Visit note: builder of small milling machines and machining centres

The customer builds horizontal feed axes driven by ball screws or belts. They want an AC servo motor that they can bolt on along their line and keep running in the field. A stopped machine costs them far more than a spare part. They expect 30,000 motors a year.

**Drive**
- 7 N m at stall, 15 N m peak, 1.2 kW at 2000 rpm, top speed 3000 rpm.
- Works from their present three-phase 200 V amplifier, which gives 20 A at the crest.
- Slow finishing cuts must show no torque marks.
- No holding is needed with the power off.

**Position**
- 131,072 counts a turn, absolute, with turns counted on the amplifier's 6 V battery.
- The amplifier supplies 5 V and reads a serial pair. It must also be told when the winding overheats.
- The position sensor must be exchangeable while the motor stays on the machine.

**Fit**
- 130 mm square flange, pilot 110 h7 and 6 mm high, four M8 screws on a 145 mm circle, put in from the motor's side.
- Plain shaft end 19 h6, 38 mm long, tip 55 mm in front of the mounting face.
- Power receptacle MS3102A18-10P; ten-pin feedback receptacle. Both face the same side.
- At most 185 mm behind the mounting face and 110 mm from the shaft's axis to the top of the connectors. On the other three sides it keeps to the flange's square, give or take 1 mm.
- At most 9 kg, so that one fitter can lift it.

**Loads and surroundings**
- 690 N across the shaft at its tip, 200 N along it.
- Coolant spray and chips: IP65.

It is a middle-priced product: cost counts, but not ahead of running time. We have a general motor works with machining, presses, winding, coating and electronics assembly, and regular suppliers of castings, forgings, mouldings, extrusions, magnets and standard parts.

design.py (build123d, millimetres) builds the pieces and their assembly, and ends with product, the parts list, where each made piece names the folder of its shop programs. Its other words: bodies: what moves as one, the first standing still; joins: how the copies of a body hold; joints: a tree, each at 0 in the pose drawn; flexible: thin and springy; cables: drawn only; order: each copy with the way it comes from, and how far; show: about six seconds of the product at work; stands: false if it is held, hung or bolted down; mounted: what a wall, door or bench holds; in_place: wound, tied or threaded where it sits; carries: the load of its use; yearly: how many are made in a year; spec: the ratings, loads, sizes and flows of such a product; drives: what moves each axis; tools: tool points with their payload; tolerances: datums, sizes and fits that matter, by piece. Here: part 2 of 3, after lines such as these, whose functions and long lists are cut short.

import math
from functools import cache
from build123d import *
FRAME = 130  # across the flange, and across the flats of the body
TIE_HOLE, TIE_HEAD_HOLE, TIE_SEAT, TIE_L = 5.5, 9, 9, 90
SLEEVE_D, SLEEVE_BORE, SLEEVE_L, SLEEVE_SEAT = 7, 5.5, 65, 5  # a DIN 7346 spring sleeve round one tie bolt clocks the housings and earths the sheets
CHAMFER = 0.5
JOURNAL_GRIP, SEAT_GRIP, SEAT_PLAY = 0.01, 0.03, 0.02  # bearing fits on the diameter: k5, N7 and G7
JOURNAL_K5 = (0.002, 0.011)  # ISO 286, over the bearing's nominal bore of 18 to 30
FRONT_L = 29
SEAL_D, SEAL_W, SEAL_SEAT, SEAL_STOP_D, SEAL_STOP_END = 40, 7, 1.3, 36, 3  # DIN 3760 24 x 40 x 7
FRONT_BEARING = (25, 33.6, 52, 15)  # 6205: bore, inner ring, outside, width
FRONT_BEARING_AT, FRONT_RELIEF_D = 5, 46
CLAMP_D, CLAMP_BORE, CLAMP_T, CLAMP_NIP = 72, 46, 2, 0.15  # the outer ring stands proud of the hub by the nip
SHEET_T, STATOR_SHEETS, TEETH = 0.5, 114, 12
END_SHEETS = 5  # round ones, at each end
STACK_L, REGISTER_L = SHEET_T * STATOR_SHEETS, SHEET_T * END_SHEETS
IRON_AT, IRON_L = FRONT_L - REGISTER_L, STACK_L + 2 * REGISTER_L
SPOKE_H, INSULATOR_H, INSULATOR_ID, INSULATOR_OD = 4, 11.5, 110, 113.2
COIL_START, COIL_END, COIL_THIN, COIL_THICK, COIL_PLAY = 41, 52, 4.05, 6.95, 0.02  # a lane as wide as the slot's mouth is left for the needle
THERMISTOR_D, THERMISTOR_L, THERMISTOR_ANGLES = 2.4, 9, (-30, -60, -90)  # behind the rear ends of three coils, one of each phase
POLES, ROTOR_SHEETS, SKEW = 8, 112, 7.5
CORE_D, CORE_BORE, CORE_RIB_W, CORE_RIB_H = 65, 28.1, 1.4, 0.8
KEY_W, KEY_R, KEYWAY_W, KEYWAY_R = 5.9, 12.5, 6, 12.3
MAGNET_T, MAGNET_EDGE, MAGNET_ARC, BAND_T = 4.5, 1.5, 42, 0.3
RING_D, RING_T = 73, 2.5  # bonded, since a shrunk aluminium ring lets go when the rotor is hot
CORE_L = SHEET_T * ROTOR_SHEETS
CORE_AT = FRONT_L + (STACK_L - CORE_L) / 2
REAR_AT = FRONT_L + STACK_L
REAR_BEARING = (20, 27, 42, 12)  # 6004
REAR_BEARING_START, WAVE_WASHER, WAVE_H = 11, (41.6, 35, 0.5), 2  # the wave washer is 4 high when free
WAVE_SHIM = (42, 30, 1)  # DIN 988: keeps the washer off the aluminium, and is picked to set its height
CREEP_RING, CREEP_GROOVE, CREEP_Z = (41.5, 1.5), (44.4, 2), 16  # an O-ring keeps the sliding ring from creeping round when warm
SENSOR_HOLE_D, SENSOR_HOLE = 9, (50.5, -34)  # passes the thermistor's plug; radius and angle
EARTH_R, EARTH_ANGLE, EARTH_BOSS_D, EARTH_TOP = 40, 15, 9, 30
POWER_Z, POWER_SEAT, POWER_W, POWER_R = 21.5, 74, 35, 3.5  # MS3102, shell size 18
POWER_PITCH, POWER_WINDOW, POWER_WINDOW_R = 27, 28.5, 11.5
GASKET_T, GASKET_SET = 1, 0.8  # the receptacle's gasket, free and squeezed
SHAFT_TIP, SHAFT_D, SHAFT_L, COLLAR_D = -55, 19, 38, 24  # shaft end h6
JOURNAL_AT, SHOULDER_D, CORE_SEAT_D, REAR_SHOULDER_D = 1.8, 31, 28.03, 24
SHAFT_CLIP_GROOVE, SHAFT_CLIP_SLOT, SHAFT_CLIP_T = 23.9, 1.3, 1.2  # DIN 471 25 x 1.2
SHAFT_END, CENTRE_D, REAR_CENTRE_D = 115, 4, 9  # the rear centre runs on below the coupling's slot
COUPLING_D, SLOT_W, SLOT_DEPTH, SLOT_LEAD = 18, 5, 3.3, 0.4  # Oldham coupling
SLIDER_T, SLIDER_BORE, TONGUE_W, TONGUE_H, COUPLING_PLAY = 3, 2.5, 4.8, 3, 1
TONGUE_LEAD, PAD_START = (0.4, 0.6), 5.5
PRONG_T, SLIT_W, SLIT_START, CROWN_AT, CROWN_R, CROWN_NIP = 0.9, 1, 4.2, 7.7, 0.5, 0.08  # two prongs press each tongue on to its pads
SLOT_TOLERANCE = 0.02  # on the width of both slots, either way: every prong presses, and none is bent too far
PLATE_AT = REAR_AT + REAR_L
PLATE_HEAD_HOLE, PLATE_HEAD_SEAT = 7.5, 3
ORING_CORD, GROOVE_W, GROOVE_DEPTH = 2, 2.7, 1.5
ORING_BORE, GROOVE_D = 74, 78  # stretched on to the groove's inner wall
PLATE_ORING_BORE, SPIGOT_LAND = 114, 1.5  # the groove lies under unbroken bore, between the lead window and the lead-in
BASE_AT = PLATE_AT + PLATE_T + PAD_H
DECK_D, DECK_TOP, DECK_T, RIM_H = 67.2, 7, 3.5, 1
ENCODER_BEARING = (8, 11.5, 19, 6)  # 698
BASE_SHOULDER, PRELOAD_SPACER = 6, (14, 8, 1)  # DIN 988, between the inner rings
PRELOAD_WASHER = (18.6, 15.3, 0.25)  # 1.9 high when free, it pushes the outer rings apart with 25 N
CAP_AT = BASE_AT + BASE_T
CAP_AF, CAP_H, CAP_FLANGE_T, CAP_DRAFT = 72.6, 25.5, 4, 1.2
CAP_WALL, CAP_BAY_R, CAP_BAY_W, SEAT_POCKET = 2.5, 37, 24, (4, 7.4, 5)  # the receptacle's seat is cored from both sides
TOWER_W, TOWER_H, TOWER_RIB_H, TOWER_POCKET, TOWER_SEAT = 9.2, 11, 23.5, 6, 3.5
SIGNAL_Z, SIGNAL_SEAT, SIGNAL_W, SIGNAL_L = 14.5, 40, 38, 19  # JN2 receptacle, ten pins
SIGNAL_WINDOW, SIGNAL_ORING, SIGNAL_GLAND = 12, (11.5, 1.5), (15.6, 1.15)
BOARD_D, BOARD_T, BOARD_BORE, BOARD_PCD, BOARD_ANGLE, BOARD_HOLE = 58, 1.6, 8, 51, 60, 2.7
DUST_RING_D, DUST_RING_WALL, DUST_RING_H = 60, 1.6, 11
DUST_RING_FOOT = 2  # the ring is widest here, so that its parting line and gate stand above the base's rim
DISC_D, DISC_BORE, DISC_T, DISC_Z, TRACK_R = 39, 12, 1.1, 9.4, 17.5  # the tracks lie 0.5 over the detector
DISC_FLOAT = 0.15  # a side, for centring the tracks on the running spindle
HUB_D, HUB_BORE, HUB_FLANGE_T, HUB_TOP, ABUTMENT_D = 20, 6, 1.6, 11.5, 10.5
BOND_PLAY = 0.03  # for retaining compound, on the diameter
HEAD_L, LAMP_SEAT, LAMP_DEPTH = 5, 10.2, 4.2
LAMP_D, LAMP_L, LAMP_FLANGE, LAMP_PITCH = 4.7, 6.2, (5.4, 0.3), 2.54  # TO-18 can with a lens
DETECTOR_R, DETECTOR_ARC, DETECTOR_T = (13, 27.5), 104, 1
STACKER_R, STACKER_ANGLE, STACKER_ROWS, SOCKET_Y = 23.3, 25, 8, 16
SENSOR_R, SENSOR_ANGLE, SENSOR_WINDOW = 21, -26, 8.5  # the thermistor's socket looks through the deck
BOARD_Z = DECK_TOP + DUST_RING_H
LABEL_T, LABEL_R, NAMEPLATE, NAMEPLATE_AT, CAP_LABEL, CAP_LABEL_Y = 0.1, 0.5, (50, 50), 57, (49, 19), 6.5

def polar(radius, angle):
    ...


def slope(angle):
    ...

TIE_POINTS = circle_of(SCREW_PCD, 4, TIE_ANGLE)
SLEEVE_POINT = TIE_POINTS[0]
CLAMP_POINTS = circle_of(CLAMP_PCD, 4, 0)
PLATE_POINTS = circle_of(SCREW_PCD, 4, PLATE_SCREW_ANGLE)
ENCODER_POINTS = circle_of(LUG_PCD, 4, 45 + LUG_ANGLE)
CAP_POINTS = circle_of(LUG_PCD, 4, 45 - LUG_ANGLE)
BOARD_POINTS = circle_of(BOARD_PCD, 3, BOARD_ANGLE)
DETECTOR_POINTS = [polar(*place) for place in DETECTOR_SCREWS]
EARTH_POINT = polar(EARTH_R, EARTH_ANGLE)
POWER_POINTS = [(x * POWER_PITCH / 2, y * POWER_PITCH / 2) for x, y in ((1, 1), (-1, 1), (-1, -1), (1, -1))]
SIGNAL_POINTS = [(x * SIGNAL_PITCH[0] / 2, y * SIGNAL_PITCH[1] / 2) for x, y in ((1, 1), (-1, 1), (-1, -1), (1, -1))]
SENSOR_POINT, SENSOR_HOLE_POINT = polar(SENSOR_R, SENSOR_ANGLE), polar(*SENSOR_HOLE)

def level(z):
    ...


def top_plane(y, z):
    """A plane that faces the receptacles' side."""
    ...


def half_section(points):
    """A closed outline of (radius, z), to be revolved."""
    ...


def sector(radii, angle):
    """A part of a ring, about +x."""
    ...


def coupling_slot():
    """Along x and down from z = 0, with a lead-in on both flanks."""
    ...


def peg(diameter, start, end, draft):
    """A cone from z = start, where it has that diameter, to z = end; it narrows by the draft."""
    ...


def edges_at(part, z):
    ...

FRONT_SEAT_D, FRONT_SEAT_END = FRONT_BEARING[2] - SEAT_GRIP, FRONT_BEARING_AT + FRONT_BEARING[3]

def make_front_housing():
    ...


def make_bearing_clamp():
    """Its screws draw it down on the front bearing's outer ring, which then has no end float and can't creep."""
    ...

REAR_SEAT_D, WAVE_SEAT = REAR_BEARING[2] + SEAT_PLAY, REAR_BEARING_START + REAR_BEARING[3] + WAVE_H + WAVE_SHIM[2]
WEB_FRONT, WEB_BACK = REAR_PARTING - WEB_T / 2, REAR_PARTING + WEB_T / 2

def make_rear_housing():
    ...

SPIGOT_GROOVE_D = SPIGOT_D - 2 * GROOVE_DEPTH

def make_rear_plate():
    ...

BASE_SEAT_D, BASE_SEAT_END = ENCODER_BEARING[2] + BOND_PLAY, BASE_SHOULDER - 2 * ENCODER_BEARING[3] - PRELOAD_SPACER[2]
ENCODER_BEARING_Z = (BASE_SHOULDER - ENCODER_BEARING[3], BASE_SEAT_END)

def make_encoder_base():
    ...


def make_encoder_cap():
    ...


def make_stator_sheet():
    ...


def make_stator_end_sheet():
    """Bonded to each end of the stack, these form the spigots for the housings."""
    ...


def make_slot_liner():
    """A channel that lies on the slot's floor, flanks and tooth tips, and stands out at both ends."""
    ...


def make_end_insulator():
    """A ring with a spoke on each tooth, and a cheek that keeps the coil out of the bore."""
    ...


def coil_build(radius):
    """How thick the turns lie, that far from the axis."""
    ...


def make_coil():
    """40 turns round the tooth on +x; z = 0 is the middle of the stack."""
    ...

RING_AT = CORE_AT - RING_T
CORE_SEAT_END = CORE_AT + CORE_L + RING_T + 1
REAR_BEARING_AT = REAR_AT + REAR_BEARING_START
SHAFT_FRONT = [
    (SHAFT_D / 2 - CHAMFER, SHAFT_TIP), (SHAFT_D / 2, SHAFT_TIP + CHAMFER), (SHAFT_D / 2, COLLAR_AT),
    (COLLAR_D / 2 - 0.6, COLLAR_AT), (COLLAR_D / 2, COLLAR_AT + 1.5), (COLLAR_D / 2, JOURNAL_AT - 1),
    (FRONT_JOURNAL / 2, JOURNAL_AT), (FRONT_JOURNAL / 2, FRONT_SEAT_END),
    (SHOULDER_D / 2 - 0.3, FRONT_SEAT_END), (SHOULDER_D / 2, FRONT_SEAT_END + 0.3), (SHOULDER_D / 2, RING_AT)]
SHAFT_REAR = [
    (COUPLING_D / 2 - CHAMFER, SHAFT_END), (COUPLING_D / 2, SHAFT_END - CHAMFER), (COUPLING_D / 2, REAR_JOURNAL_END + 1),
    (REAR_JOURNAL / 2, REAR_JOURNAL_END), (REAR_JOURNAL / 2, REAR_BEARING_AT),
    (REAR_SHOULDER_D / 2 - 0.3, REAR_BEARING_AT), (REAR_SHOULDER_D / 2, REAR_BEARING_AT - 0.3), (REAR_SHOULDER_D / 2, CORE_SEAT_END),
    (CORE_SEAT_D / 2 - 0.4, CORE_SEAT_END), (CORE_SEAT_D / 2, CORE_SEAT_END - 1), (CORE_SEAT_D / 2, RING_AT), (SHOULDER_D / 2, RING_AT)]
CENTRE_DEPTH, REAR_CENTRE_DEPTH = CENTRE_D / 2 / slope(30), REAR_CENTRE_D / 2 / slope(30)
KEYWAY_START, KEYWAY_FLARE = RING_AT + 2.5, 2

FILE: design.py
def make_shaft():
    with BuildPart() as shaft:
        revolve(half_section([
            (0, SHAFT_TIP + CENTRE_DEPTH), (CENTRE_D / 2, SHAFT_TIP), *SHAFT_FRONT, *SHAFT_REAR[-2::-1],
            (REAR_CENTRE_D / 2, SHAFT_END), (0, SHAFT_END - REAR_CENTRE_DEPTH)]), Axis.Z)
        with BuildSketch(level(FRONT_BEARING_AT)):
            Circle(SHOULDER_D / 2)
            Circle(SHAFT_CLIP_GROOVE / 2, mode=Mode.SUBTRACT)
        extrude(amount=-SHAFT_CLIP_SLOT, mode=Mode.SUBTRACT)
        with BuildSketch(top_plane(KEYWAY_R, KEYWAY_START)):
            SlotCenterPoint((0, -CORE_L / 2 - KEYWAY_W), (0, 0), KEYWAY_W)
            with Locations((0, KEYWAY_START - CORE_SEAT_END)):
                Trapezoid(KEYWAY_W + 2 * KEYWAY_FLARE * slope(15), KEYWAY_FLARE, 75, align=(Align.CENTER, Align.MIN))  # lead-in for the core's key
        extrude(amount=KEYWAY_W, mode=Mode.SUBTRACT)
        with Locations((0, 0, SHAFT_END)):
            add(coupling_slot(), mode=Mode.SUBTRACT)
    return shaft.part


def make_rotor_sheet():
    """The poles are turned by half the skew against the key, so a sheet that is turned over serves the second row."""
    with BuildPart() as sheet:
        with BuildSketch():
            Circle(CORE_D / 2)
            with PolarLocations(CORE_D / 2, POLES, start_angle=(360 / POLES + SKEW) / 2):
                RectangleRounded(2 * CORE_RIB_H, CORE_RIB_W, 0.25)
            Circle(CORE_BORE / 2, mode=Mode.SUBTRACT)
            with Locations((0, KEY_R)):
                RectangleRounded(KEY_W, KEY_W, 0.3, align=(Align.CENTER, Align.MIN))
        extrude(amount=SHEET_T)
    return sheet.part


def make_magnet():
    inner, half = CORE_D / 2, MAGNET_ARC / 2
    with BuildPart() as magnet:
        with BuildSketch():
            with BuildLine():
                ThreePointArc(polar(inner, -half), (inner, 0), polar(inner, half))
                Line(polar(inner, half), polar(inner + MAGNET_EDGE, half))
                ThreePointArc(polar(inner + MAGNET_EDGE, half), (inner + MAGNET_T, 0), polar(inner + MAGNET_EDGE, -half))
                Line(polar(inner + MAGNET_EDGE, -half), polar(inner, -half))
            make_face()
        extrude(amount=CORE_L / 2, dir=(0, 0, 1))
    return magnet.part


def tube(outside, bore, length, edge=0):
    with BuildPart() as ring:
        with BuildSketch():
            Circle(outside / 2)
            Circle(bore / 2, mode=Mode.SUBTRACT)
        extrude(amount=length)
        if edge:
            chamfer(ring.edges().filter_by(GeomType.CIRCLE), edge)
    return ring.part


def make_magnet_band():
    return tube(CORE_D + 2 * (MAGNET_T + BAND_T), CORE_D + 2 * MAGNET_T, CORE_L)


def make_balance_ring():
    return tube(RING_D, CORE_BORE, RING_T)


# Encoder, inside

ENCODER_JOURNAL, HUB_SEAT_D = ENCODER_BEARING[0] + JOURNAL_GRIP / 2, HUB_BORE - BOND_PLAY
SLIDER_AT = SHAFT_END + COUPLING_PLAY / 2
HEAD_Z = SHAFT_END + SLIDER_T + COUPLING_PLAY - BASE_AT
ENCODER_SHAFT = [
    (HUB_SEAT_D / 2 - 0.4, HUB_TOP + 0.5), (HUB_SEAT_D / 2, HUB_TOP - 0.2), (HUB_SEAT_D / 2, BASE_SHOULDER - 0.4),
    (ENCODER_JOURNAL / 2 - 0.3, BASE_SHOULDER - 0.4), (ENCODER_JOURNAL / 2, BASE_SHOULDER - 0.9), (ENCODER_JOURNAL / 2, BASE_SEAT_END),
    (ABUTMENT_D / 2, BASE_SEAT_END), (ABUTMENT_D / 2, HEAD_Z + HEAD_L), (COUPLING_D / 2 - 0.3, HEAD_Z + HEAD_L), (COUPLING_D / 2, HEAD_Z + HEAD_L - 0.3), (COUPLING_D / 2, HEAD_Z)]
HUB_NOSE_R = DISC_BORE / 2 - DISC_FLOAT
HUB_PROFILE = [
    (HUB_NOSE_R - 0.3, HUB_TOP), (HUB_NOSE_R, HUB_TOP - 0.3), (HUB_NOSE_R, DISC_Z), (HUB_D / 2, DISC_Z),
    (HUB_D / 2, DISC_Z - HUB_FLANGE_T), (ABUTMENT_D / 2, DISC_Z - HUB_FLANGE_T), (ABUTMENT_D / 2, BASE_SHOULDER)]


SLIT_Y = TONGUE_W / 2 - PRONG_T - SLIT_W
TONGUE_PLACES = (Location(), Location((0, 0, SLIDER_T), (180, 0, 90)))


def prong_notches():
    """What the slider's disc leaves open over the two prongs of its lower tongue."""
    with BuildPart() as notches:
        with BuildSketch():
            with Locations((0, SLIT_Y)):
                with GridLocations(COUPLING_D + 2 * SLIT_START, 0, 2, 1):
                    RectangleRounded(COUPLING_D, SLOT_W / 2 + CHAMFER - SLIT_Y, 0.45, align=(Align.CENTER, Align.MIN))
        extrude(amount=SLIDER_T)
    return notches.part


def make_coupling_slider():
    """A disc with a tongue on each face. Two solid pads on one flank carry the torque both ways; the prongs only keep them on the slot's wall."""
    inward, along = TONGUE_LEAD
    with BuildPart() as tongue:
        with BuildSketch():
            Rectangle(COUPLING_D, TONGUE_W)
            with GridLocations(COUPLING_D + 2 * PAD_START, 0, 2, 1):
                Rectangle(COUPLING_D, SLOT_W / 2, align=(Align.CENTER, Align.MAX))
            with Locations(*[(side * CROWN_AT, SLOT_W / 2 + CROWN_NIP - CROWN_R) for side in (-1, 1)]):
                Circle(CROWN_R)
            with Locations((0, SLIT_Y + SLIT_W / 2)):
                with GridLocations(COUPLING_D + 2 * SLIT_START, 0, 2, 1):
                    RectangleRounded(COUPLING_D, SLIT_W, 0.45, mode=Mode.SUBTRACT)
            Circle(COUPLING_D / 2, mode=Mode.INTERSECT)
        extrude(amount=-TONGUE_H)
        # lead-ins, which run out past the pads and the crowns
        side = [(SLOT_W / 2 + inward, 0), (SLOT_W / 2 + inward, 2 * along - TONGUE_H), (SLOT_W / 2 - inward, -TONGUE_H)]
        with BuildSketch(Plane.YZ):
            Polygon(*side, *[(-y, z) for y, z in side[::-1]], align=None)
        extrude(amount=COUPLING_D, both=True, mode=Mode.INTERSECT)
    with BuildPart() as slider:
        Cylinder(COUPLING_D / 2, SLIDER_T, align=(Align.CENTER, Align.CENTER, Align.MIN))
        with Locations(*TONGUE_PLACES):
            add(prong_notches(), mode=Mode.SUBTRACT)
            add(tongue.part)
        for end in (-TONGUE_H, SLIDER_T + TONGUE_H):
            add(peg(SLIDER_BORE, end, SLIDER_T / 2, 1), mode=Mode.SUBTRACT)
    return slider.part


def make_encoder_shaft():
    with BuildPart() as shaft:
        revolve(half_section([(0, ENCODER_SHAFT[0][1]), *ENCODER_SHAFT, (0, HEAD_Z)]), Axis.Z)
        with Locations(Location((0, 0, HEAD_Z), (180, 0, 90))):
            add(coupling_slot(), mode=Mode.SUBTRACT)
    return shaft.part


def make_disc_hub():
    with BuildPart() as hub:
        revolve(half_section([(HUB_BORE / 2, HUB_TOP), *HUB_PROFILE, (HUB_BORE / 2 + 0.4, BASE_SHOULDER), (HUB_BORE / 2, BASE_SHOULDER + 0.4)]), Axis.Z)
    return hub.part


def make_code_disc():
    return tube(DISC_D, DISC_BORE, DISC_T)


def make_dust_ring():
    """It stands round the disc, carries the main board, and holds the lamp over the tracks."""
    outer, inner, lean = DUST_RING_D / 2, DUST_RING_D / 2 - DUST_RING_WALL, DUST_RING_H * slope(0.6)
    outside = [(outer - DUST_RING_FOOT * slope(1), 0), (outer, DUST_RING_FOOT), (outer - lean, DUST_RING_H)]
    with BuildPart() as ring:
        revolve(half_section([(inner, 0), *outside, (inner - lean, DUST_RING_H)]), Axis.Z)
        with BuildSketch(level(DUST_RING_H)):
            with PolarLocations(BOARD_PCD / 2, 3, start_angle=BOARD_ANGLE):
                Circle(2.9)
                Rectangle(inner + 0.6 - BOARD_PCD / 2, 4.4, align=(Align.MIN, Align.CENTER))
        extrude(amount=DUST_RING_H, dir=(0, 0, -1), taper=0.6)
        with BuildSketch(level(DUST_RING_H)):
            with Locations((TRACK_R, 0)):
                Rectangle(inner + 0.6 - TRACK_R, 6, align=(Align.MIN, Align.CENTER))
        extrude(amount=2, dir=(0, 0, -1), taper=1)
        with Locations((TRACK_R, 0)):
            add(peg(LAMP_D + 2 * DUST_RING_WALL + 0.6, DUST_RING_H, LAMP_SEAT - LAMP_DEPTH, 1))
            add(peg(LAMP_FLANGE[0] + 0.6, DUST_RING_H, LAMP_SEAT, 1), mode=Mode.SUBTRACT)
            add(peg(LAMP_D + 0.1, LAMP_SEAT, LAMP_SEAT - LAMP_DEPTH, 0.6), mode=Mode.SUBTRACT)
        with Locations(*BOARD_POINTS):
            add(peg(3, 0, DUST_RING_H, 0.6), mode=Mode.SUBTRACT)
    return ring.part


def make_main_board():
    with BuildPart() as board:
        with BuildSketch():
            Circle(BOARD_D / 2)
            Circle(BOARD_BORE / 2, mode=Mode.SUBTRACT)
            with Locations(*BOARD_POINTS):
                Circle(BOARD_HOLE / 2, mode=Mode.SUBTRACT)
            with Locations((TRACK_R - LAMP_PITCH / 2, 0), (TRACK_R + LAMP_PITCH / 2, 0)):
                Circle(0.7 / 2, mode=Mode.SUBTRACT)
        extrude(amount=BOARD_T)
    return board.part


def make_detector_board():
    with BuildPart() as board:
        with BuildSketch():
            add(sector(DETECTOR_R, DETECTOR_ARC))
            with Locations(*DETECTOR_POINTS):
                Circle(2.2 / 2, mode=Mode.SUBTRACT)
        extrude(amount=DETECTOR_T)
    return board.part


def label(width, height):
    with BuildPart() as film:
        with BuildSketch():
            RectangleRounded(width, height, LABEL_R)
        extrude(amount=LABEL_T)
    return film.part


def make_nameplate():
    return label(*NAMEPLATE)


def make_encoder_label():
    return label(*CAP_LABEL)


# Bought parts

POWER_FLANGE_T, POWER_SHELL_D, POWER_SHELL_TOP, POWER_BACK, POWER_PIN_PITCH, POWER_TAIL = 3.2, 28.6, 22.5, 6, 6.5, 10
POWER_BACK_D = 25.4
POWER_PINS = [(x * POWER_PIN_PITCH / 2, y * POWER_PIN_PITCH / 2) for x, y in ((1, 1), (-1, 1), (-1, -1), (1, -1))]
SIGNAL_PLATE_T, SIGNAL_SHELL_D, SIGNAL_SHELL_TOP, SIGNAL_PIN_PITCH, SIGNAL_TAIL = 2.4, 15, 9.4, 2.3, 5.1
SIGNAL_BACK_D = 11.6
SIGNAL_PINS = [((k - (count - 1) / 2) * SIGNAL_PIN_PITCH, row * SIGNAL_PIN_PITCH) for row, count in ((1, 3), (0, 4), (-1, 3)) for k in range(count)]
STACKER_SOCKET_H, STACKER_PLAY, SOCKET_SIZE, PLUG_OUT = 4.4, 0.3, (10.75, 4.05, 4.25), 3
SENSOR_SOCKET_SIZE, STACKER_PITCH = (5.75, *SOCKET_SIZE[1:]), 1.27
TERMINAL_T, EARTH_WASHER, LOCK_WASHER = 0.8, (9, 4.3, 0.8), (7, 4.6, 1.2)


def socket_screw(thread, length, head, key):
    """ISO 4762."""
    with BuildPart() as screw:
        radius, tip = thread / 2, 0.12 * thread
        revolve(half_section([
            (0, -length), (radius - tip, -length), (radius, tip - length), (radius, 0), (head / 2, 0),
            (head / 2, 0.9 * thread), (head / 2 - 0.1 * thread, thread), (0, thread)]), Axis.Z)
        with BuildSketch(level(thread)):
            RegularPolygon(key / 2, 6, major_radius=False)
        extrude(amount=-0.55 * thread, mode=Mode.SUBTRACT)
    return screw.part


def pan_screw(thread, length, head, height, point=0.12):
    """ISO 7045, with a cross recess; a long point makes it a tapping screw."""
    with BuildPart() as screw:
        radius = thread / 2
        revolve(half_section([
            (0, -length), (max(radius - point * thread, 0.25), -length), (radius, point * thread - length), (radius, 0),
            (head / 2, 0), (head / 2, height), (0, height)]), Axis.Z)
        fillet(edges_at(screw, height).filter_by(GeomType.CIRCLE), 0.55 * height)
        with BuildSketch(level(height)):
            Rectangle(thread, 0.22 * thread)
            Rectangle(0.22 * thread, thread)
        extrude(amount=-0.6 * height, mode=Mode.SUBTRACT)
    return screw.part


def make_dowel_sleeve():
    outer, inner, lead = SLEEVE_D / 2, SLEEVE_BORE / 2, 0.8
    with BuildPart() as sleeve:
        revolve(half_section([(inner, 0), (outer - 0.3, 0), (outer, lead), (outer, SLEEVE_L - lead), (outer - 0.3, SLEEVE_L), (inner, SLEEVE_L)]), Axis.Z)
        Box(SLEEVE_D, 0.6, SLEEVE_L, align=(Align.MIN, Align.CENTER, Align.MIN), mode=Mode.SUBTRACT)
    return sleeve.part


def ball_track(bearing, play=0):
    """The ring that the balls sweep."""
    bore, _, outside, width = bearing
    with BuildSketch(Plane.XZ) as track:
        with Locations(((bore + outside) / 4, width / 2)):
            Circle(0.145 * (outside - bore) + play)
    return track.sketch


def inner_ring(bearing):
    bore, shoulder, _, width = bearing
    with BuildPart() as ring:
        add(tube(shoulder, bore, width, 0.3))
        revolve(ball_track(bearing, 0.01), Axis.Z, mode=Mode.SUBTRACT)
    return ring.part


def outer_ring(bearing):
    _, shoulder, outside, width = bearing
    land, gap = outside / 2 - (outside - shoulder) / 4, shoulder / 2 + 0.05
    with BuildPart() as ring:
        revolve(half_section([
            (gap, 0.3), (land, 0.3), (land, 0), (outside / 2 - 0.3, 0), (outside / 2, 0.3),
            (outside / 2, width - 0.3), (outside / 2 - 0.3, width), (land, width), (land, width - 0.3), (gap, width - 0.3)]), Axis.Z)
        revolve(ball_track(bearing), Axis.Z)
    return ring.part


def make_shaft_circlip(thickness=SHAFT_CLIP_T, lug=4.4, width=3, hole=2, gap=4.2):
    """DIN 471, sprung into its groove."""
    inner, across = SHAFT_CLIP_GROOVE / 2, gap / 2 + hole
    with BuildPart() as ring:
        with BuildSketch() as flat:
            with Locations((0, 0.2 * width)):
                Circle(inner + 0.8 * width)
            with Locations((-across, -0.6 * inner), (across, -0.6 * inner)):
                Rectangle(2 * hole, inner + lug, align=(Align.CENTER, Align.MAX))
            Circle(inner + lug, mode=Mode.INTERSECT)
            Circle(inner, mode=Mode.SUBTRACT)
            Rectangle(gap, inner + 2 * lug, align=(Align.CENTER, Align.MAX), mode=Mode.SUBTRACT)
            fillet(flat.vertices(), 0.15 * width)
            down = math.sqrt((inner + lug - hole) ** 2 - across**2)
            with Locations((-across, -down), (across, -down)):
                Circle(hole / 2, mode=Mode.SUBTRACT)
        extrude(amount=thickness)
    return ring.part


def wave_washer(outside, bore, thickness, height):
    wave, turns = (height - thickness) / 2, range(0, 360, 10)
    rims = [Edge.make_spline([(*polar(d / 2, a), wave + wave * math.cos(math.radians(3 * a))) for a in turns], periodic=True) for d in (bore, outside)]
    with BuildPart() as washer:
        extrude(Face.make_surface_from_curves(*rims), amount=thickness, dir=(0, 0, 1))
    return washer.part


def make_shaft_seal():
    """Type AS: a sprung lip and a dust lip; the air side lies on z = 0."""
    r, h, w = COLLAR_D / 2, (SEAL_D - COLLAR_D) / 2, SEAL_W
    case = [(0.93, 0), (1, 0.1), (1, 0.9), (0.93, 1), (0.76, 1), (0.72, 0.95), (0.72, 0.28)]
    lip = [(0.3, 0.28), (0.25, 0.42), (0.3, 0.56), (0.3, 0.76), (0.36, 0.8), (0.36, 0.88), (0.3, 0.95), (0.23, 0.95), (0, 0.72), (0.205, 0.28), (0.21, 0.18), (0, 0.1), (0, 0.04), (0.22, 0)]
    with BuildPart() as seal:
        revolve(half_section([(r + a * h, b * w) for a, b in case] + [(r + a * w, b * w) for a, b in lip]), Axis.Z)
    return seal.part


def oring(bore, cord):
    with BuildPart() as ring:
        Torus((bore + cord) / 2, cord / 2)
    return ring.part


def make_power_shell():
    """MS3102A18-10P: a square flange, and a barrel threaded 1 1/8-18 UNEF with a key inside."""
    crest, pitch, start = POWER_SHELL_D / 2, 25.4 / 18, POWER_FLANGE_T + 2
    thread = [point for k in range(10) for point in ((crest - 0.7, start + k * pitch), (crest, start + (k + 0.4) * pitch), (crest, start + (k + 0.6) * pitch))]
    with BuildPart() as shell:
        with BuildSketch():
            RectangleRounded(POWER_W, POWER_W, POWER_R)
            Circle(12, mode=Mode.SUBTRACT)
            with Locations(*POWER_POINTS):
                Circle(3.2 / 2, mode=Mode.SUBTRACT)
        extrude(amount=POWER_FLANGE_T)
        revolve(half_section([
            (11, -POWER_BACK), (POWER_BACK_D / 2, -POWER_BACK), (POWER_BACK_D / 2, POWER_FLANGE_T), (crest - 0.7, POWER_FLANGE_T), *thread, (crest - 0.7, start + 10 * pitch),
            (crest - 0.7, POWER_SHELL_TOP - 0.5), (crest - 1.2, POWER_SHELL_TOP), (12, POWER_SHELL_TOP), (12, POWER_FLANGE_T + 2), (11, POWER_FLANGE_T + 2)]), Axis.Z)
        with Locations((0, -11.5, POWER_FLANGE_T)):
            Box(2.4, 2, POWER_SHELL_TOP - POWER_FLANGE_T - 0.5, align=(Align.CENTER, Align.CENTER, Align.MIN))
    return shell.part


def make_power_insert():
    with BuildPart() as insert:
        with BuildSketch(level(-POWER_BACK)):
            Circle(11)
            with Locations(*POWER_PINS):
                Circle(1.2, mode=Mode.SUBTRACT)
        extrude(amount=POWER_BACK + POWER_FLANGE_T)
    return insert.part


def contact_pin(diameter, tail, tip):
    with BuildPart() as pin:
        with BuildSketch(level(-tail)):
            Circle(diameter / 2)
        extrude(amount=tail + tip)
        fillet(edges_at(pin, tip), 0.4 * diameter)
    return pin.part


def make_signal_shell():
    with BuildPart() as shell:
        with BuildSketch():
            RectangleRounded(SIGNAL_W, SIGNAL_L, 2.5)
            with Locations(*SIGNAL_POINTS):
                Circle(2.7 / 2, mode=Mode.SUBTRACT)
        extrude(amount=SIGNAL_PLATE_T)
        with BuildSketch(level(SIGNAL_PLATE_T)):
            Circle(SIGNAL_SHELL_D / 2)
            Circle(SIGNAL_SHELL_D / 2 - 1, mode=Mode.SUBTRACT)
        extrude(amount=SIGNAL_SHELL_TOP - SIGNAL_PLATE_T)
        with BuildSketch(level(SIGNAL_PLATE_T)):
            with Locations((0, SIGNAL_SHELL_D / 2 - 1.2), (0, 1.2 - SIGNAL_SHELL_D / 2)):
                Rectangle(1.4, 1.2)  # keys
        extrude(amount=SIGNAL_SHELL_TOP - SIGNAL_PLATE_T - 1)
        with BuildSketch():
            Circle(SIGNAL_BACK_D / 2)
        extrude(amount=2 - SIGNAL_TAIL)
        with Locations(*SIGNAL_PINS):
            Hole(0.35, depth=SIGNAL_SHELL_TOP)
    return shell.part


def flange_gasket(width, length, radius, bore, screws, hole, thickness):
    with BuildPart() as gasket:
        with BuildSketch():
            RectangleRounded(width, length, radius)
            Circle(bore / 2, mode=Mode.SUBTRACT)
            with Locations(*screws):
                Circle(hole / 2, mode=Mode.SUBTRACT)
        extrude(amount=thickness)
    return gasket.part


def make_earth_terminal():
    """A ring with a crimp barrel; the wire leaves along +x."""
    with BuildPart() as terminal:
        with BuildSketch():
            Circle(4)
            Rectangle(7, 2.8, align=(Align.MIN, Align.CENTER))
            Circle(4.3 / 2, mode=Mode.SUBTRACT)
        extrude(amount=TERMINAL_T)
        with BuildSketch(Plane.YZ.offset(6)):
            with Locations((0, 2)):
                Circle(2)
                Circle(1.2, mode=Mode.SUBTRACT)
        extrude(amount=5)
    return terminal.part


def make_lock_washer():
    """DIN 7980, pressed flat."""
    outside, _, thickness = LOCK_WASHER
    with BuildPart() as washer:
        add(tube(*LOCK_WASHER))
        with Locations(Location((outside / 2, 0, thickness / 2), (30, 0, 0))):
            Box(outside / 2, 0.25, 4 * thickness, mode=Mode.SUBTRACT)
    return washer.part


def make_lamp():
    """An encoder's point-source diode in a TO-18 can, whose lens makes the light parallel; it shines along +z."""
    (flange, rim), can, lens = LAMP_FLANGE, LAMP_L - 1.3, 2
    with BuildPart() as lamp:
        with BuildSketch(Plane.XZ):
            with BuildLine():
                Polyline((0, LAMP_L), (0, 0), (flange / 2, 0), (flange / 2, rim), (LAMP_D / 2, rim), (LAMP_D / 2, can - 0.3), (lens, can))
                TangentArc((0, LAMP_L), (lens, can), tangent=(1, 0))
            make_face()
        revolve(axis=Axis.Z)
        with BuildSketch():
            with GridLocations(LAMP_PITCH, 0, 2, 1):
                Circle(0.45 / 2)
        extrude(amount=-3.5)
    return lamp.part


def make_thermistor():
    """A bead in its sleeve; both leads leave the end at z = 0."""
    with BuildPart() as bead:
        Cylinder(THERMISTOR_D / 2, THERMISTOR_L, align=(Align.CENTER, Align.CENTER, Align.MIN))
        fillet(edges_at(bead, THERMISTOR_L), 1)
    return bead.part


def make_stacker_socket():
    with BuildPart() as socket:
        Box(3.1, STACKER_ROWS * STACKER_PITCH + 0.4, STACKER_SOCKET_H, align=(Align.CENTER, Align.CENTER, Align.MIN))
        with BuildSketch(level(STACKER_SOCKET_H)):
            with GridLocations(STACKER_PITCH, STACKER_PITCH, 2, STACKER_ROWS):
                Rectangle(0.4, 0.4)
        extrude(amount=-3.5, mode=Mode.SUBTRACT)
    return socket.part


def make_stacker_header():
    body = DUST_RING_H - DETECTOR_T - STACKER_SOCKET_H - STACKER_PLAY
    with BuildPart() as header:
        Box(3.4, STACKER_ROWS * STACKER_PITCH, body, align=(Align.CENTER, Align.CENTER, Align.MIN))
        with BuildSketch():
            with GridLocations(STACKER_PITCH, STACKER_PITCH, 2, STACKER_ROWS):
                Rectangle(0.4, 0.4)
        extrude(amount=-3)
    return header.part


def board_socket(width, depth, height):
    """JST GH; its mouth faces +y."""
    with BuildPart() as socket:
        Box(width, depth, height, align=(Align.CENTER, Align.CENTER, Align.MIN))
        with Locations((0, depth / 2, height / 2)):
            Box(width - 2, 2 * (depth - 1), height - 1.2, mode=Mode.SUBTRACT)
    return socket.part


def board_plug(width, depth, height):
    with BuildPart() as plug:
        with Locations((0, 1 - depth / 2, height / 2)):
            Box(width - 2, depth - 1 + PLUG_OUT, height - 1.2, align=(Align.CENTER, Align.MIN, Align.CENTER))
    return plug.part


# Places

AXIS_Z = FRAME / 2
MOTOR = Location(Plane((0, 0, AXIS_Z), x_dir=(0, 1, 0), z_dir=(1, 0, 0)))
OVER = Rotation(0, 180, 0)


def at(station, x=0, y=0):
    return MOTOR * Location((x, y, station))


def on_top(station, y):
    return MOTOR * top_plane(y, station).location


POWER = on_top(REAR_AT + POWER_Z, POWER_SEAT + GASKET_SET)
SIGNAL = on_top(CAP_AT + SIGNAL_Z, SIGNAL_SEAT)
EARTH = at(REAR_AT + EARTH_TOP, *EARTH_POINT) * Rotation(0, 0, 105)
STACKER = at(BASE_AT + DECK_TOP + DETECTOR_T, *polar(STACKER_R, STACKER_ANGLE)) * Rotation(0, 0, STACKER_ANGLE)
SOCKET = at(BASE_AT + BOARD_Z + BOARD_T, 0, SOCKET_Y)
SENSOR_SOCKET = (at(BASE_AT + DECK_TOP, *SENSOR_POINT) * Rotation(0, 0, SENSOR_ANGLE + 90) * Rotation(-90, 0, 0)
                 * Pos(0, SENSOR_SOCKET_SIZE[1] / 2, -SENSOR_SOCKET_SIZE[2] / 2))
IRON_END = IRON_AT + IRON_L

THERMISTORS = [at(IRON_END + SPOKE_H + THERMISTOR_D / 2) * Rotation(0, 0, angle) * Pos(COIL_END + THERMISTOR_D / 2, THERMISTOR_L / 2) * Rotation(90, 0, 0)
               for angle in THERMISTOR_ANGLES]
SPLICE_D, SPLICE_L = 4.4, 8
SPLICE = at(IRON_END + INSULATOR_H + SPLICE_D / 2, (INSULATOR_ID + INSULATOR_OD) / 4 - 0.2, SPLICE_L / 2) * Rotation(90, 0, 0)
TOOTH_ANGLES = [360 * k / TEETH for k in range(TEETH)]
POLE_ANGLES = [360 * k / POLES for k in range(POLES)]
END_SHEET_STATIONS = [start + k * SHEET_T for start in (IRON_AT, REAR_AT) for k in range(END_SHEETS)]
MAGNET_PLACES = [(CORE_AT + row * CORE_L / 2, angle + (0.5 - row) * SKEW) for row in (0, 1) for angle in POLE_ANGLES]

if __name__ == "__main__":
    sheet, end_sheet, rotor_sheet, magnet, coil = make_stator_sheet(), make_stator_end_sheet(), make_rotor_sheet(), make_magnet(), make_coil()
    liner, insulator, balance_ring = make_slot_liner(), make_end_insulator(), make_balance_ring()
    face_ring, small_inner, small_outer = oring(GROOVE_D - GROOVE_W, ORING_CORD), inner_ring(ENCODER_BEARING), outer_ring(ENCODER_BEARING)
    tie_bolt, m4_screw, cap_screw = socket_screw(5, TIE_L, 8.5, 4), socket_screw(4, 12, 7, 3), socket_screw(3, 8, 5.5, 2.5)
    plate_screw, power_screw, signal_screw = socket_screw(4, 10, 7, 3), pan_screw(3, 10, 5.6, 2.4), pan_screw(2.5, 8, 4.8, 2.07, 0.8)
    board_screw, detector_screw = pan_screw(2.5, 20, 5, 2.1), pan_screw(2, 4, 4, 1.6)
    clamp_screw, thermistor = socket_screw(3, 10, 5.5, 2.5), make_thermistor()
    power_pin, signal_pin = contact_pin(2.4, POWER_TAIL, POWER_SHELL_TOP - 2), contact_pin(0.7, SIGNAL_TAIL, SIGNAL_SHELL_TOP - 2.5)
    assembly = Compound(children=[
        at(0) * make_front_housing(),  # Front housing-1
        at(SEAL_SEAT - SEAL_W) * make_shaft_seal(),  # Shaft seal-1
        at(FRONT_BEARING_AT) * outer_ring(FRONT_BEARING),  # Front bearing outer ring-1
        at(FRONT_BEARING_AT) * inner_ring(FRONT_BEARING),  # Front bearing inner ring-1
        at(FRONT_SEAT_END) * make_bearing_clamp(),  # Bearing clamp-1
        *[at(FRONT_SEAT_END + CLAMP_T, *point) * clamp_screw for point in CLAMP_POINTS],  # Clamp screw
        at(FRONT_BEARING_AT - SHAFT_CLIP_T) * make_shaft_circlip(),  # Shaft circlip-1
        at(FRONT_L + (STACK_L - SLEEVE_L) / 2, *SLEEVE_POINT) * make_dowel_sleeve(),  # Dowel sleeve-1
        *[at(TIE_SEAT, *point) * OVER * tie_bolt for point in TIE_POINTS],  # Tie bolt
        *[at(FRONT_L + k * SHEET_T) * sheet for k in range(STATOR_SHEETS)],  # Stator sheet
        *[at(station) * end_sheet for station in END_SHEET_STATIONS],  # Stator end sheet
        *[at(IRON_AT) * Rotation(0, 0, angle + 180 / TEETH) * liner for angle in TOOTH_ANGLES],  # Slot liner
        at(IRON_AT) * OVER * insulator,  # End insulator-1
        at(IRON_END) * insulator,  # End insulator-2
        *[at(FRONT_L + STACK_L / 2) * Rotation(0, 0, angle) * coil for angle in TOOTH_ANGLES],  # Coil
        SPLICE * tube(SPLICE_D, SPLICE_D - 1.4, SPLICE_L),  # Star splice-1
        *[place * thermistor for place in THERMISTORS],  # Thermistor
        at(0) * make_shaft(),  # Shaft-1
        at(RING_AT) * balance_ring,  # Balance ring-1
        at(CORE_AT + CORE_L) * balance_ring,  # Balance ring-2
        *[at(CORE_AT + k * SHEET_T) * rotor_sheet for k in range(ROTOR_SHEETS // 2)],  # Rotor sheet
        *[at(CORE_AT + (k + 1) * SHEET_T) * OVER * rotor_sheet for k in range(ROTOR_SHEETS // 2, ROTOR_SHEETS)],  # Rotor sheet
        *[at(station) * Rotation(0, 0, angle) * magnet for station, angle in MAGNET_PLACES],  # Magnet
        at(CORE_AT) * make_magnet_band(),  # Magnet band-1
        at(REAR_BEARING_AT) * outer_ring(REAR_BEARING),  # Rear bearing outer ring-1
        at(REAR_BEARING_AT) * inner_ring(REAR_BEARING),  # Rear bearing inner ring-1
        at(REAR_BEARING_AT + REAR_BEARING[3]) * wave_washer(*WAVE_WASHER, WAVE_H),  # Wave washer-1
        at(REAR_AT + CREEP_Z + CREEP_GROOVE[1] / 2) * oring(*CREEP_RING),  # Bearing O-ring-1
        at(REAR_AT + WAVE_SEAT - WAVE_SHIM[2]) * tube(*WAVE_SHIM),  # Bearing shim-1
        at(REAR_AT) * make_rear_housing(),  # Rear housing-1
        POWER * Pos(0, 0, -(GASKET_T + GASKET_SET) / 2) * flange_gasket(POWER_W, POWER_W, POWER_R, POWER_WINDOW, POWER_POINTS, 3.4, GASKET_T),  # Power gasket-1
        POWER * make_power_shell(),  # Power receptacle shell-1
        POWER * make_power_insert(),  # Power receptacle insert-1
        *[POWER * Pos(*point) * power_pin for point in POWER_PINS],  # Power receptacle pin
        *[POWER * Pos(*point, POWER_FLANGE_T) * power_screw for point in POWER_POINTS],  # Power screw
        EARTH * make_earth_terminal(),  # Earth terminal-1
        EARTH * Pos(0, 0, TERMINAL_T) * tube(*EARTH_WASHER),  # Earth washer-1
        EARTH * Pos(0, 0, TERMINAL_T + EARTH_WASHER[2]) * make_lock_washer(),  # Earth lock washer-1
        EARTH * Pos(0, 0, TERMINAL_T + EARTH_WASHER[2] + LOCK_WASHER[2]) * m4_screw,  # Earth screw-1
        at(PLATE_AT - SPIGOT_LAND - GROOVE_W / 2) * oring(SPIGOT_GROOVE_D - GROOVE_DEPTH / 3, ORING_CORD),  # Plate O-ring-1
        at(PLATE_AT) * make_rear_plate(),  # Rear plate-1
        *[at(PLATE_AT + PLATE_HEAD_SEAT, *point) * plate_screw for point in PLATE_POINTS],  # Plate screw
        at(SLIDER_AT) * make_coupling_slider(),  # Coupling slider-1
        *[at(face - GROOVE_DEPTH / 2) * face_ring for face in (BASE_AT, CAP_AT)],  # O-ring
        at(BASE_AT) * make_encoder_base(),  # Encoder base-1
        *[at(BASE_AT + z) * small_outer for z in ENCODER_BEARING_Z],  # Encoder bearing outer ring
        *[at(BASE_AT + z) * small_inner for z in ENCODER_BEARING_Z],  # Encoder bearing inner ring
        at(BASE_AT + BASE_SEAT_END + ENCODER_BEARING[3]) * tube(*PRELOAD_SPACER),  # Encoder spacer-1
        at(BASE_AT + BASE_SEAT_END + ENCODER_BEARING[3]) * wave_washer(*PRELOAD_WASHER, PRELOAD_SPACER[2]),  # Encoder wave washer-1
        at(BASE_AT) * make_encoder_shaft(),  # Encoder shaft-1
        at(BASE_AT) * make_disc_hub(),  # Disc hub-1
        at(BASE_AT + DISC_Z) * make_code_disc(),  # Code disc-1
        at(BASE_AT + DECK_TOP) * make_detector_board(),  # Detector board-1
        *[at(BASE_AT + DECK_TOP + DETECTOR_T, *point) * detector_screw for point in DETECTOR_POINTS],  # Detector screw
        SENSOR_SOCKET * board_socket(*SENSOR_SOCKET_SIZE),  # Thermistor socket-1
        SENSOR_SOCKET * board_plug(*SENSOR_SOCKET_SIZE),  # Thermistor plug-1
        STACKER * make_stacker_socket(),  # Stacking socket-1
        STACKER * Pos(0, 0, STACKER_SOCKET_H + STACKER_PLAY) * make_stacker_header(),  # Stacking header-1
        at(BASE_AT + DECK_TOP) * make_dust_ring(),  # Dust ring-1
        at(BASE_AT + DECK_TOP + LAMP_SEAT + LAMP_FLANGE[1], TRACK_R) * OVER * make_lamp(),  # Lamp-1
        at(BASE_AT + BOARD_Z) * make_main_board(),  # Main board-1
        *[at(BASE_AT + BOARD_Z + BOARD_T, *point) * board_screw for point in BOARD_POINTS],  # Board screw
        SOCKET * board_socket(*SOCKET_SIZE),  # Board socket-1
        SOCKET * board_plug(*SOCKET_SIZE),  # Board plug-1
        at(CAP_AT) * make_encoder_cap(),  # Encoder cap-1
        *[at(CAP_AT + TOWER_SEAT, *point) * cap_screw for point in CAP_POINTS],  # Cap screw
        *[at(CAP_AT, *point) * m4_screw for point in ENCODER_POINTS],  # Encoder screw
        SIGNAL * Pos(0, 0, -SIGNAL_GLAND[1] / 2) * oring(SIGNAL_BACK_D, SIGNAL_ORING[1]),  # Feedback O-ring-1
        SIGNAL * make_signal_shell(),  # Feedback receptacle shell-1
        *[SIGNAL * Pos(*point) * signal_pin for point in SIGNAL_PINS],  # Feedback receptacle pin
        *[SIGNAL * Pos(*point, SIGNAL_PLATE_T) * signal_screw for point in SIGNAL_POINTS],  # Feedback screw
        on_top(NAMEPLATE_AT, FRAME / 2) * make_nameplate(),  # Nameplate-1
        at(CAP_AT + CAP_H, 0, CAP_LABEL_Y) * make_encoder_label(),  # Encoder label-1
    ])


def copies(name, count, first=1):
    return [f"{name}-{k}" for k in range(first, first + count)]


def world(station, x=0, y=0):
    return [round(value, 2) for value in (station, x, AXIS_Z + y)]


def way(z, x=0, y=0):
    return [round(value, 3) for value in Vector(z, x, y).normalized()]


def tangent(angle):
    return way(0, *polar(1, angle + 90))


def tongue_flanks(y):
    """A point on the pads' or the prongs' flank of each of the slider's tongues."""
    return [[round(value, 2) for value in (place * Pos(PAD_START + 1, y, -TONGUE_H / 2)).position] for place in TONGUE_PLACES]


def slot_band(end):
    """The flank that the prongs press on, held to the pads' flank, in the slot at that end of a shaft."""
    return {"at": [round(value, 2) for value in (end * Pos(CROWN_AT, SLOT_W / 2, -SLOT_DEPTH / 2)).position], "place": SLOT_TOLERANCE}


def journal_band(diameter, station):
    return {"at": [round(diameter / 2, 3), 0, station], "size": [round(limit - JOURNAL_GRIP, 3) for limit in JOURNAL_K5]}


def wire(diameter, finish, *points):
    return {"d": diameter, "finish": finish, "through": [["frame", *point] for point in points]}


FORWARD, REARWARD, UP, DOWN = [-1, 0, 0], [1, 0, 0], [0, 0, 1], [0, 0, -1]
PHASES = {"U": (90, 46.5, "red"), "V": (120, 43, "white"), "W": (60, 50, "black")}  # first coil, radius of the jumpers, sleeve
JUMPER_D, LEAD_D, SIGNAL_D = 1.5, 2.2, 0.7
JUMPER_AT = REAR_AT + 17
LOOP_R, LOOP_FOOT, SIGNAL_LOOP = 7.5, 40.5, (-8, 10)
SENSOR_LOOP_R, SENSOR_LOOP_END = (50, 33), -115
PIN_TAIL = POWER_SEAT + GASKET_SET - POWER_TAIL
POWER_AT = REAR_AT + POWER_Z


def coil_end(angle, radius):
    return world(IRON_END + SPOKE_H + coil_build(radius), *polar(radius, angle))


def jumper(angle, radius, colour):
    """From one coil of a phase to the next, a quarter turn on."""
    over = [[world(JUMPER_AT, *polar(radius, angle + step)), tangent(angle + step)] for step in (12, 45, 78)]
    return wire(JUMPER_D, f"{colour} plastic", [coil_end(angle + 2, radius), REARWARD], *over, [coil_end(angle + 88, radius), FORWARD])


def pin_tail(side, back):
    return [world(POWER_AT + back * POWER_PIN_PITCH / 2, side * POWER_PIN_PITCH / 2, PIN_TAIL), DOWN]


def power_lead(phase, side, back, x, past):
    """From its pin round a loop in the wiring room, and through the web to the phase's first coil."""
    first, radius, colour = PHASES[phase]
    turn = POWER_AT + back * POWER_PIN_PITCH / 2 + 3.5
    loop = [[world(turn, 0.8 * x, LOOP_FOOT + 2 * LOOP_R + 0.5), way(0.6, 0, -0.8)], [world(turn + 4, 0.8 * x, LOOP_FOOT + LOOP_R), DOWN],
            [world(turn + 4 - LOOP_R, x, LOOP_FOOT), way(-1, x / 10, 0)]]
    return wire(LEAD_D, f"{colour} plastic", pin_tail(side, back), *loop, past, [coil_end(first - 2, radius), way(-1, x / 10, 0)])


def star_wire(phase, end, side, *over):
    """From the phase's last coil into one end of the splice."""
    first, radius, colour = PHASES[phase]
    mouth = world(SPLICE_AT + side * JUMPER_D / 2, SPLICE_R, end * SPLICE_L / 2)
    return wire(JUMPER_D, f"{colour} plastic", [coil_end(first + 272, radius), REARWARD], *over, [mouth, way(0, 0, -end)])


def signal_wire(pin, way_number, colour):
    """From its pin over the socket, round a loop above the board, and back into the plug."""
    x, z = SIGNAL_PINS[pin]
    (loop_x, loop_y), over, radius = SIGNAL_LOOP, CAP_AT + CAP_H - CAP_WALL - 2, 6 + 0.8 * way_number
    socket = BASE_AT + BOARD_Z + BOARD_T + SOCKET_SIZE[2] / 2
    plug_y = SOCKET_Y + SOCKET_SIZE[1] / 2 + PLUG_OUT
    return wire(
        SIGNAL_D, f"{colour} plastic", [world(CAP_AT + SIGNAL_Z - z, x, SIGNAL_SEAT - SIGNAL_TAIL), DOWN],
        [world(over, loop_x + radius, plug_y + 4), DOWN], [world(over, loop_x + radius, loop_y), DOWN],
        [world(over, loop_x, loop_y - radius), way(0, -1, 0)], [world(over - 0.5, loop_x - radius, loop_y + 2), UP],
        [world(socket + 0.7, loop_x, plug_y + radius - 1.5), way(0, 1, 0)], [world(socket, 1.25 * (way_number - 2.5), plug_y), DOWN])


def sensor_link(k):
    """From one thermistor in a half turn back over it, and between coils and insulator to the next."""
    angle, following, run = THERMISTOR_ANGLES[k], THERMISTOR_ANGLES[k + 1], IRON_END + 8.8
    start, end = (THERMISTORS[k] * Pos(-SIGNAL_D / 2)).position, (THERMISTORS[k + 1] * Pos(SIGNAL_D / 2)).position
    return wire(
        SIGNAL_D, "yellow plastic", [[round(value, 2) for value in start], tangent(angle)],
        [world(run - 1.8, *polar(53.1, angle + 7)), REARWARD], [world(run, *polar(53.4, angle + 5)), tangent(angle + 185)],
        [world(run, *polar(54.4, angle - 15)), tangent(angle + 165)], [[round(value, 2) for value in end], tangent(following + 180)])


def sensor_wire(side):
    """From the first or the last thermistor through the web, round a loop of slack in the wiring room, and into the plug under the encoder."""
    bead = 0 if side > 0 else -1
    start, tooth = (THERMISTORS[bead] * Pos(side * SIGNAL_D / 2)).position, THERMISTOR_ANGLES[bead]
    end = (SENSOR_SOCKET * Pos(side * 1.25 / 2, SENSOR_SOCKET_SIZE[1] / 2 + PLUG_OUT, SENSOR_SOCKET_SIZE[2] / 2)).position
    loop, (hole_r, hole_angle), apart = REAR_AT + WEB_BACK + 7.5, SENSOR_HOLE, side * SIGNAL_D * 0.6
    outer, inner = SENSOR_LOOP_R[0] + apart, SENSOR_LOOP_R[1] - apart
    out = [[world(loop, *polar(outer, angle)), tangent(angle + 180)] for angle in (hole_angle - 16, -85, SENSOR_LOOP_END)]
    back = [[world(loop, *polar(inner, angle)), tangent(angle)] for angle in (SENSOR_LOOP_END, -80)]
    if side > 0:
        rise = [[world(IRON_END + SPOKE_H + 4.5, *polar(53.5 + apart, tooth + 8)), REARWARD]]
    else:  # over the links, back to the hole in the web
        rise = [[world(IRON_END + 10, *polar(53.9, tooth + step)), tangent(tooth + step)] for step in (15, 30, 45)]
    return wire(
        SIGNAL_D, "yellow plastic", [[round(value, 2) for value in start], tangent(tooth)], *rise,
        [world(REAR_AT + WEB_FRONT - 1.5, *polar(hole_r + 2.5 + apart, hole_angle + 3)), way(1, *polar(0.6, hole_angle - 90))],
        [world(REAR_AT + WEB_BACK + 1, *polar(hole_r + 1 + apart, hole_angle - 1)), way(1, *polar(0.4, hole_angle - 90))],
        *out, [world(loop, *polar((outer + inner) / 2, SENSOR_LOOP_END - 12 - apart)), way(0, *polar(-1, SENSOR_LOOP_END - 12))], *back,
        [world(loop + 3, *polar(SENSOR_R + 4 - apart, SENSOR_ANGLE - 20)), way(0.6, *polar(0.8, SENSOR_ANGLE + 95))], [[round(value, 2) for value in end], REARWARD])


SPLICE_AT, SPLICE_R = SPLICE.position.X, SPLICE.position.Y
EARTH_BARREL = (EARTH * Pos(11, 0, 2)).position
POWER_RECEPTACLE = "MS3102A18-10P box receptacle, 4 pins, 500 V 23 A"
SIGNAL_RECEPTACLE = "JN2 flange receptacle, 10 pins, 200 V 3 A"
BOARD_CONNECTOR = "JST GH wire-to-board connector, 6 ways, 50 V 1 A"
SENSOR_CONNECTOR = "JST GH wire-to-board connector, 2 ways, top entry, 50 V 1 A"
STACKING_CONNECTOR = "board stacking connector 2 x 8, pitch 1.27, 10 high, 1 A"
MOTOR_BEARING = "2RS C3"  # sealed, with the larger clearance that tight seats and a warm shaft take up
STEEL_SCREW = "blackened steel"
RED = "#e8454f"
STACK = [*copies("Stator end sheet", END_SHEETS), *copies("Stator sheet", STATOR_SHEETS), *copies("Stator end sheet", END_SHEETS, END_SHEETS + 1)]

product = {
    "name": "AC servo motor",
    "yearly": 30000,
    "pieces": {
        "Front housing": {"folder": "front_housing", "material": "aluminium A380", "finish": "black paint"},
        "Rear housing": {"folder": "rear_housing", "material": "aluminium A380", "finish": "black paint"},
        "Rear plate": {"folder": "rear_plate", "material": "aluminium A380", "finish": f"{RED} paint"},
        "Encoder base": {"folder": "encoder_base", "material": "aluminium A380", "finish": f"{RED} paint"},
        "Encoder cap": {"folder": "encoder_cap", "material": "PBT-GF30", "finish": f"{RED} plastic"},
        "Stator sheet": {"folder": "stator_sheet", "material": "electrical steel M400-50A", "finish": "black paint"},  # only the outside of the finished stack is painted
        "Stator end sheet": {"folder": "stator_end_sheet", "material": "electrical steel M400-50A", "finish": "steel"},
        "Rotor sheet": {"folder": "rotor_sheet", "material": "electrical steel M400-50A", "finish": "steel"},
        "Slot liner": {"folder": "slot_liner", "material": "PET", "finish": "white plastic"},  # a class F laminate of polyester film and fleece
        "End insulator": {"folder": "end_insulator", "material": "PPS-GF40", "finish": "black plastic"},
        "Shaft": {"folder": "shaft", "material": "steel C45", "finish": "bright steel"},
        "Balance ring": {"folder": "balance_ring", "material": "aluminium 5052-H32", "finish": "aluminium"},
        "Bearing clamp": {"folder": "bearing_clamp", "material": "galvanised steel DX51D", "finish": "zinc steel"},
        "Coupling slider": {"folder": "coupling_slider", "material": "PPS-GF40", "finish": "black plastic"},
        "Encoder shaft": {"folder": "encoder_shaft", "material": "stainless steel 303", "finish": "stainless steel"},
        "Disc hub": {"folder": "disc_hub", "material": "aluminium 6061-T6", "finish": "aluminium"},
        "Dust ring": {"folder": "dust_ring", "material": "PBT-GF30", "finish": "black plastic"},
        "Main board": {"folder": "main_board", "material": "FR4", "finish": "green plastic"},
        "Detector board": {"folder": "detector_board", "material": "FR4", "finish": "green plastic"},
        "Nameplate": {"folder": "nameplate", "material": "PET", "finish": "#f4e626 plastic"},
        "Encoder label": {"folder": "encoder_label", "material": "PET", "finish": "#f4e626 plastic"},
        "Coil": {"bought": "enamelled copper wire 1.06 mm, class F, 40 turns", "material": "copper", "finish": "copper", "grams": 56},  # the wire is bought, and the coil wound from it on its tooth
        "Star splice": {"bought": "insulated parallel crimp splice 4 mm2", "material": "copper", "finish": "blue plastic", "grams": 0.6},
        "Thermistor": {"bought": "PTC winding thermistor 140 C, DIN 44081, in a double polyester sleeve for 2.5 kV", "material": "PET", "finish": "white plastic", "grams": 0.3},
        "Magnet": {"bought": "neodymium arc magnet N38SH, 28 x 24 x 4.5", "material": "neodymium", "finish": "nickel", "grams": 18.6},
        "Magnet band": {"bought": "glass-fibre banding tape with epoxy, 0.3 mm", "material": "glass fibre", "finish": "#c9b77a plastic", "grams": 7},
        "Code disc": {"bought": "glass code disc 39 x 12 x 1.1, three nonius tracks, 1024 lines", "material": "glass", "finish": "clear", "grams": 3},
        "Front bearing outer ring": {"bought": "BEARING 6205", "variant": MOTOR_BEARING},
        "Front bearing inner ring": {"bought": "BEARING 6205", "variant": MOTOR_BEARING},
        "Rear bearing outer ring": {"bought": "BEARING 6004", "variant": MOTOR_BEARING},
        "Rear bearing inner ring": {"bought": "BEARING 6004", "variant": MOTOR_BEARING},
        "Encoder bearing outer ring": {"bought": "BEARING 698"},
        "Encoder bearing inner ring": {"bought": "BEARING 698"},
        "Shaft seal": {"bought": "rotary shaft seal 24 x 40 x 7, type AS, nbr", "material": "rubber NBR", "finish": "black rubber", "grams": 12},
        "Shaft circlip": {"bought": "shaft circlip DIN 471 25 x 1.2, groove 23.9 x 1.3", "material": "spring steel", "finish": "blackened spring steel", "grams": 1.8},
        "Wave washer": {"bought": "wave spring washer for bearing 6004, 41.6 x 35 x 0.5, 75 N", "material": "spring steel", "finish": "bright steel", "grams": 1.6, "flexible": True},
        "Bearing shim": {"bought": "shim ring 30 x 42 x 1, steel, DIN 988", "material": "steel DC01", "finish": "bright steel", "grams": 5.3},
        "Encoder wave washer": {"bought": "wave spring washer for bearing 626, 18.6 x 15.3 x 0.25, 25 N", "material": "spring steel", "finish": "bright steel", "grams": 0.17, "flexible": True},
        "Encoder spacer": {"bought": "shim ring 8 x 14 x 1, steel, DIN 988", "material": "steel DC01", "finish": "bright steel", "grams": 0.8},
        "Dowel sleeve": {"bought": "slotted spring pin DIN 7346 7 x 65, light duty", "material": "spring steel", "finish": "bright steel", "grams": 7.2},
        "O-ring": {"bought": f"ORING {ORING_BORE}x{ORING_CORD}", "material": "rubber NBR"},
        "Plate O-ring": {"bought": f"ORING {PLATE_ORING_BORE}x{ORING_CORD}", "material": "rubber NBR"},
        "Bearing O-ring": {"bought": f"ORING {CREEP_RING[0]}x{CREEP_RING[1]}", "material": "rubber NBR"},
        "Feedback O-ring": {"bought": f"ORING {SIGNAL_ORING[0]}x{SIGNAL_ORING[1]}", "material": "rubber NBR"},
        "Clamp screw": {"bought": "ISO4762 M3x10"},
        "Tie bolt": {"bought": f"ISO4762 M5x{TIE_L}", "finish": STEEL_SCREW},
        "Plate screw": {"bought": "ISO4762 M4x10", "finish": STEEL_SCREW},
        "Earth screw": {"bought": "ISO4762 M4x12"},
        "Earth washer": {"bought": "ISO7089 M4"},
        "Earth lock washer": {"bought": "spring lock washer M4, DIN 7980, square section, 4.1 x 7 x 1.2", "material": "spring steel", "finish": "zinc steel", "grams": 0.2},
        "Encoder screw": {"bought": "ISO4762 M4x12", "finish": STEEL_SCREW},
        "Cap screw": {"bought": "ISO4762 M3x8", "finish": STEEL_SCREW},
        "Power screw": {"bought": "ISO7045 M3x10", "finish": STEEL_SCREW},
        "Feedback screw": {"bought": "TAPPING 2.5x8", "finish": STEEL_SCREW},
        "Board screw": {"bought": "ISO7045 M2.5x20"},
        "Detector screw": {"bought": "ISO7045 M2x4"},
        "Power receptacle shell": {"bought": POWER_RECEPTACLE, "material": "aluminium", "finish": "black paint", "grams": 18},
        "Power receptacle insert": {"bought": POWER_RECEPTACLE, "material": "bakelite", "finish": "black plastic", "grams": 5},
        "Power receptacle pin": {"bought": POWER_RECEPTACLE, "material": "brass", "finish": "silver", "grams": 1.1},
        "Power gasket": {"bought": "flange gasket for shell size 18, nbr, 1 mm", "material": "rubber NBR", "finish": "black rubber", "grams": 0.8},
        "Feedback receptacle shell": {"bought": SIGNAL_RECEPTACLE, "material": "PBT-GF30", "finish": "black plastic", "grams": 3},
        "Feedback receptacle pin": {"bought": SIGNAL_RECEPTACLE, "material": "brass", "finish": "gold", "grams": 0.04},
        "Earth terminal": {"bought": "bare ring terminal 1.5 mm2, M4", "material": "copper, tinned", "finish": "tin", "grams": 0.7},
        "Lamp": {"bought": "collimated encoder LED, point source with lens, TO-18, infrared 850 nm, 1.5 V 50 mA", "material": "steel", "finish": "nickel", "grams": 0.3},
        "Stacking socket": {"bought": STACKING_CONNECTOR + ", socket", "material": "PA6-GF30", "finish": "black plastic", "grams": 0.2},
        "Stacking header": {"bought": STACKING_CONNECTOR + ", header", "material": "PA6-GF30", "finish": "black plastic", "grams": 0.3},
        "Board socket": {"bought": BOARD_CONNECTOR + ", socket", "material": "PA6-GF30", "finish": "white plastic", "grams": 0.2},
        "Board plug": {"bought": BOARD_CONNECTOR + ", keyed plug", "material": "PBT-GF30", "finish": "white plastic", "grams": 0.2},
        "Thermistor socket": {"bought": SENSOR_CONNECTOR + ", socket", "material": "PA6-GF30", "finish": "white plastic", "grams": 0.1},
        "Thermistor plug": {"bought": SENSOR_CONNECTOR + ", keyed plug", "material": "PBT-GF30", "finish": "white plastic", "grams": 0.1},
    },
    "bodies": {
        "frame": ["Front housing-1"],
        "rotor": [
            "Shaft-1", "Shaft circlip-1", "Front bearing inner ring-1", "Rear bearing inner ring-1", *copies("Balance ring", 2),
            *copies("Rotor sheet", ROTOR_SHEETS), *copies("Magnet", 2 * POLES), "Magnet band-1",
            # the slider floats between the two shafts, and the encoder's shaft has its own bearings: all turn as one
            "Coupling slider-1", "Encoder shaft-1", *copies("Encoder bearing inner ring", 2), "Encoder spacer-1", "Disc hub-1", "Code disc-1"],
    },
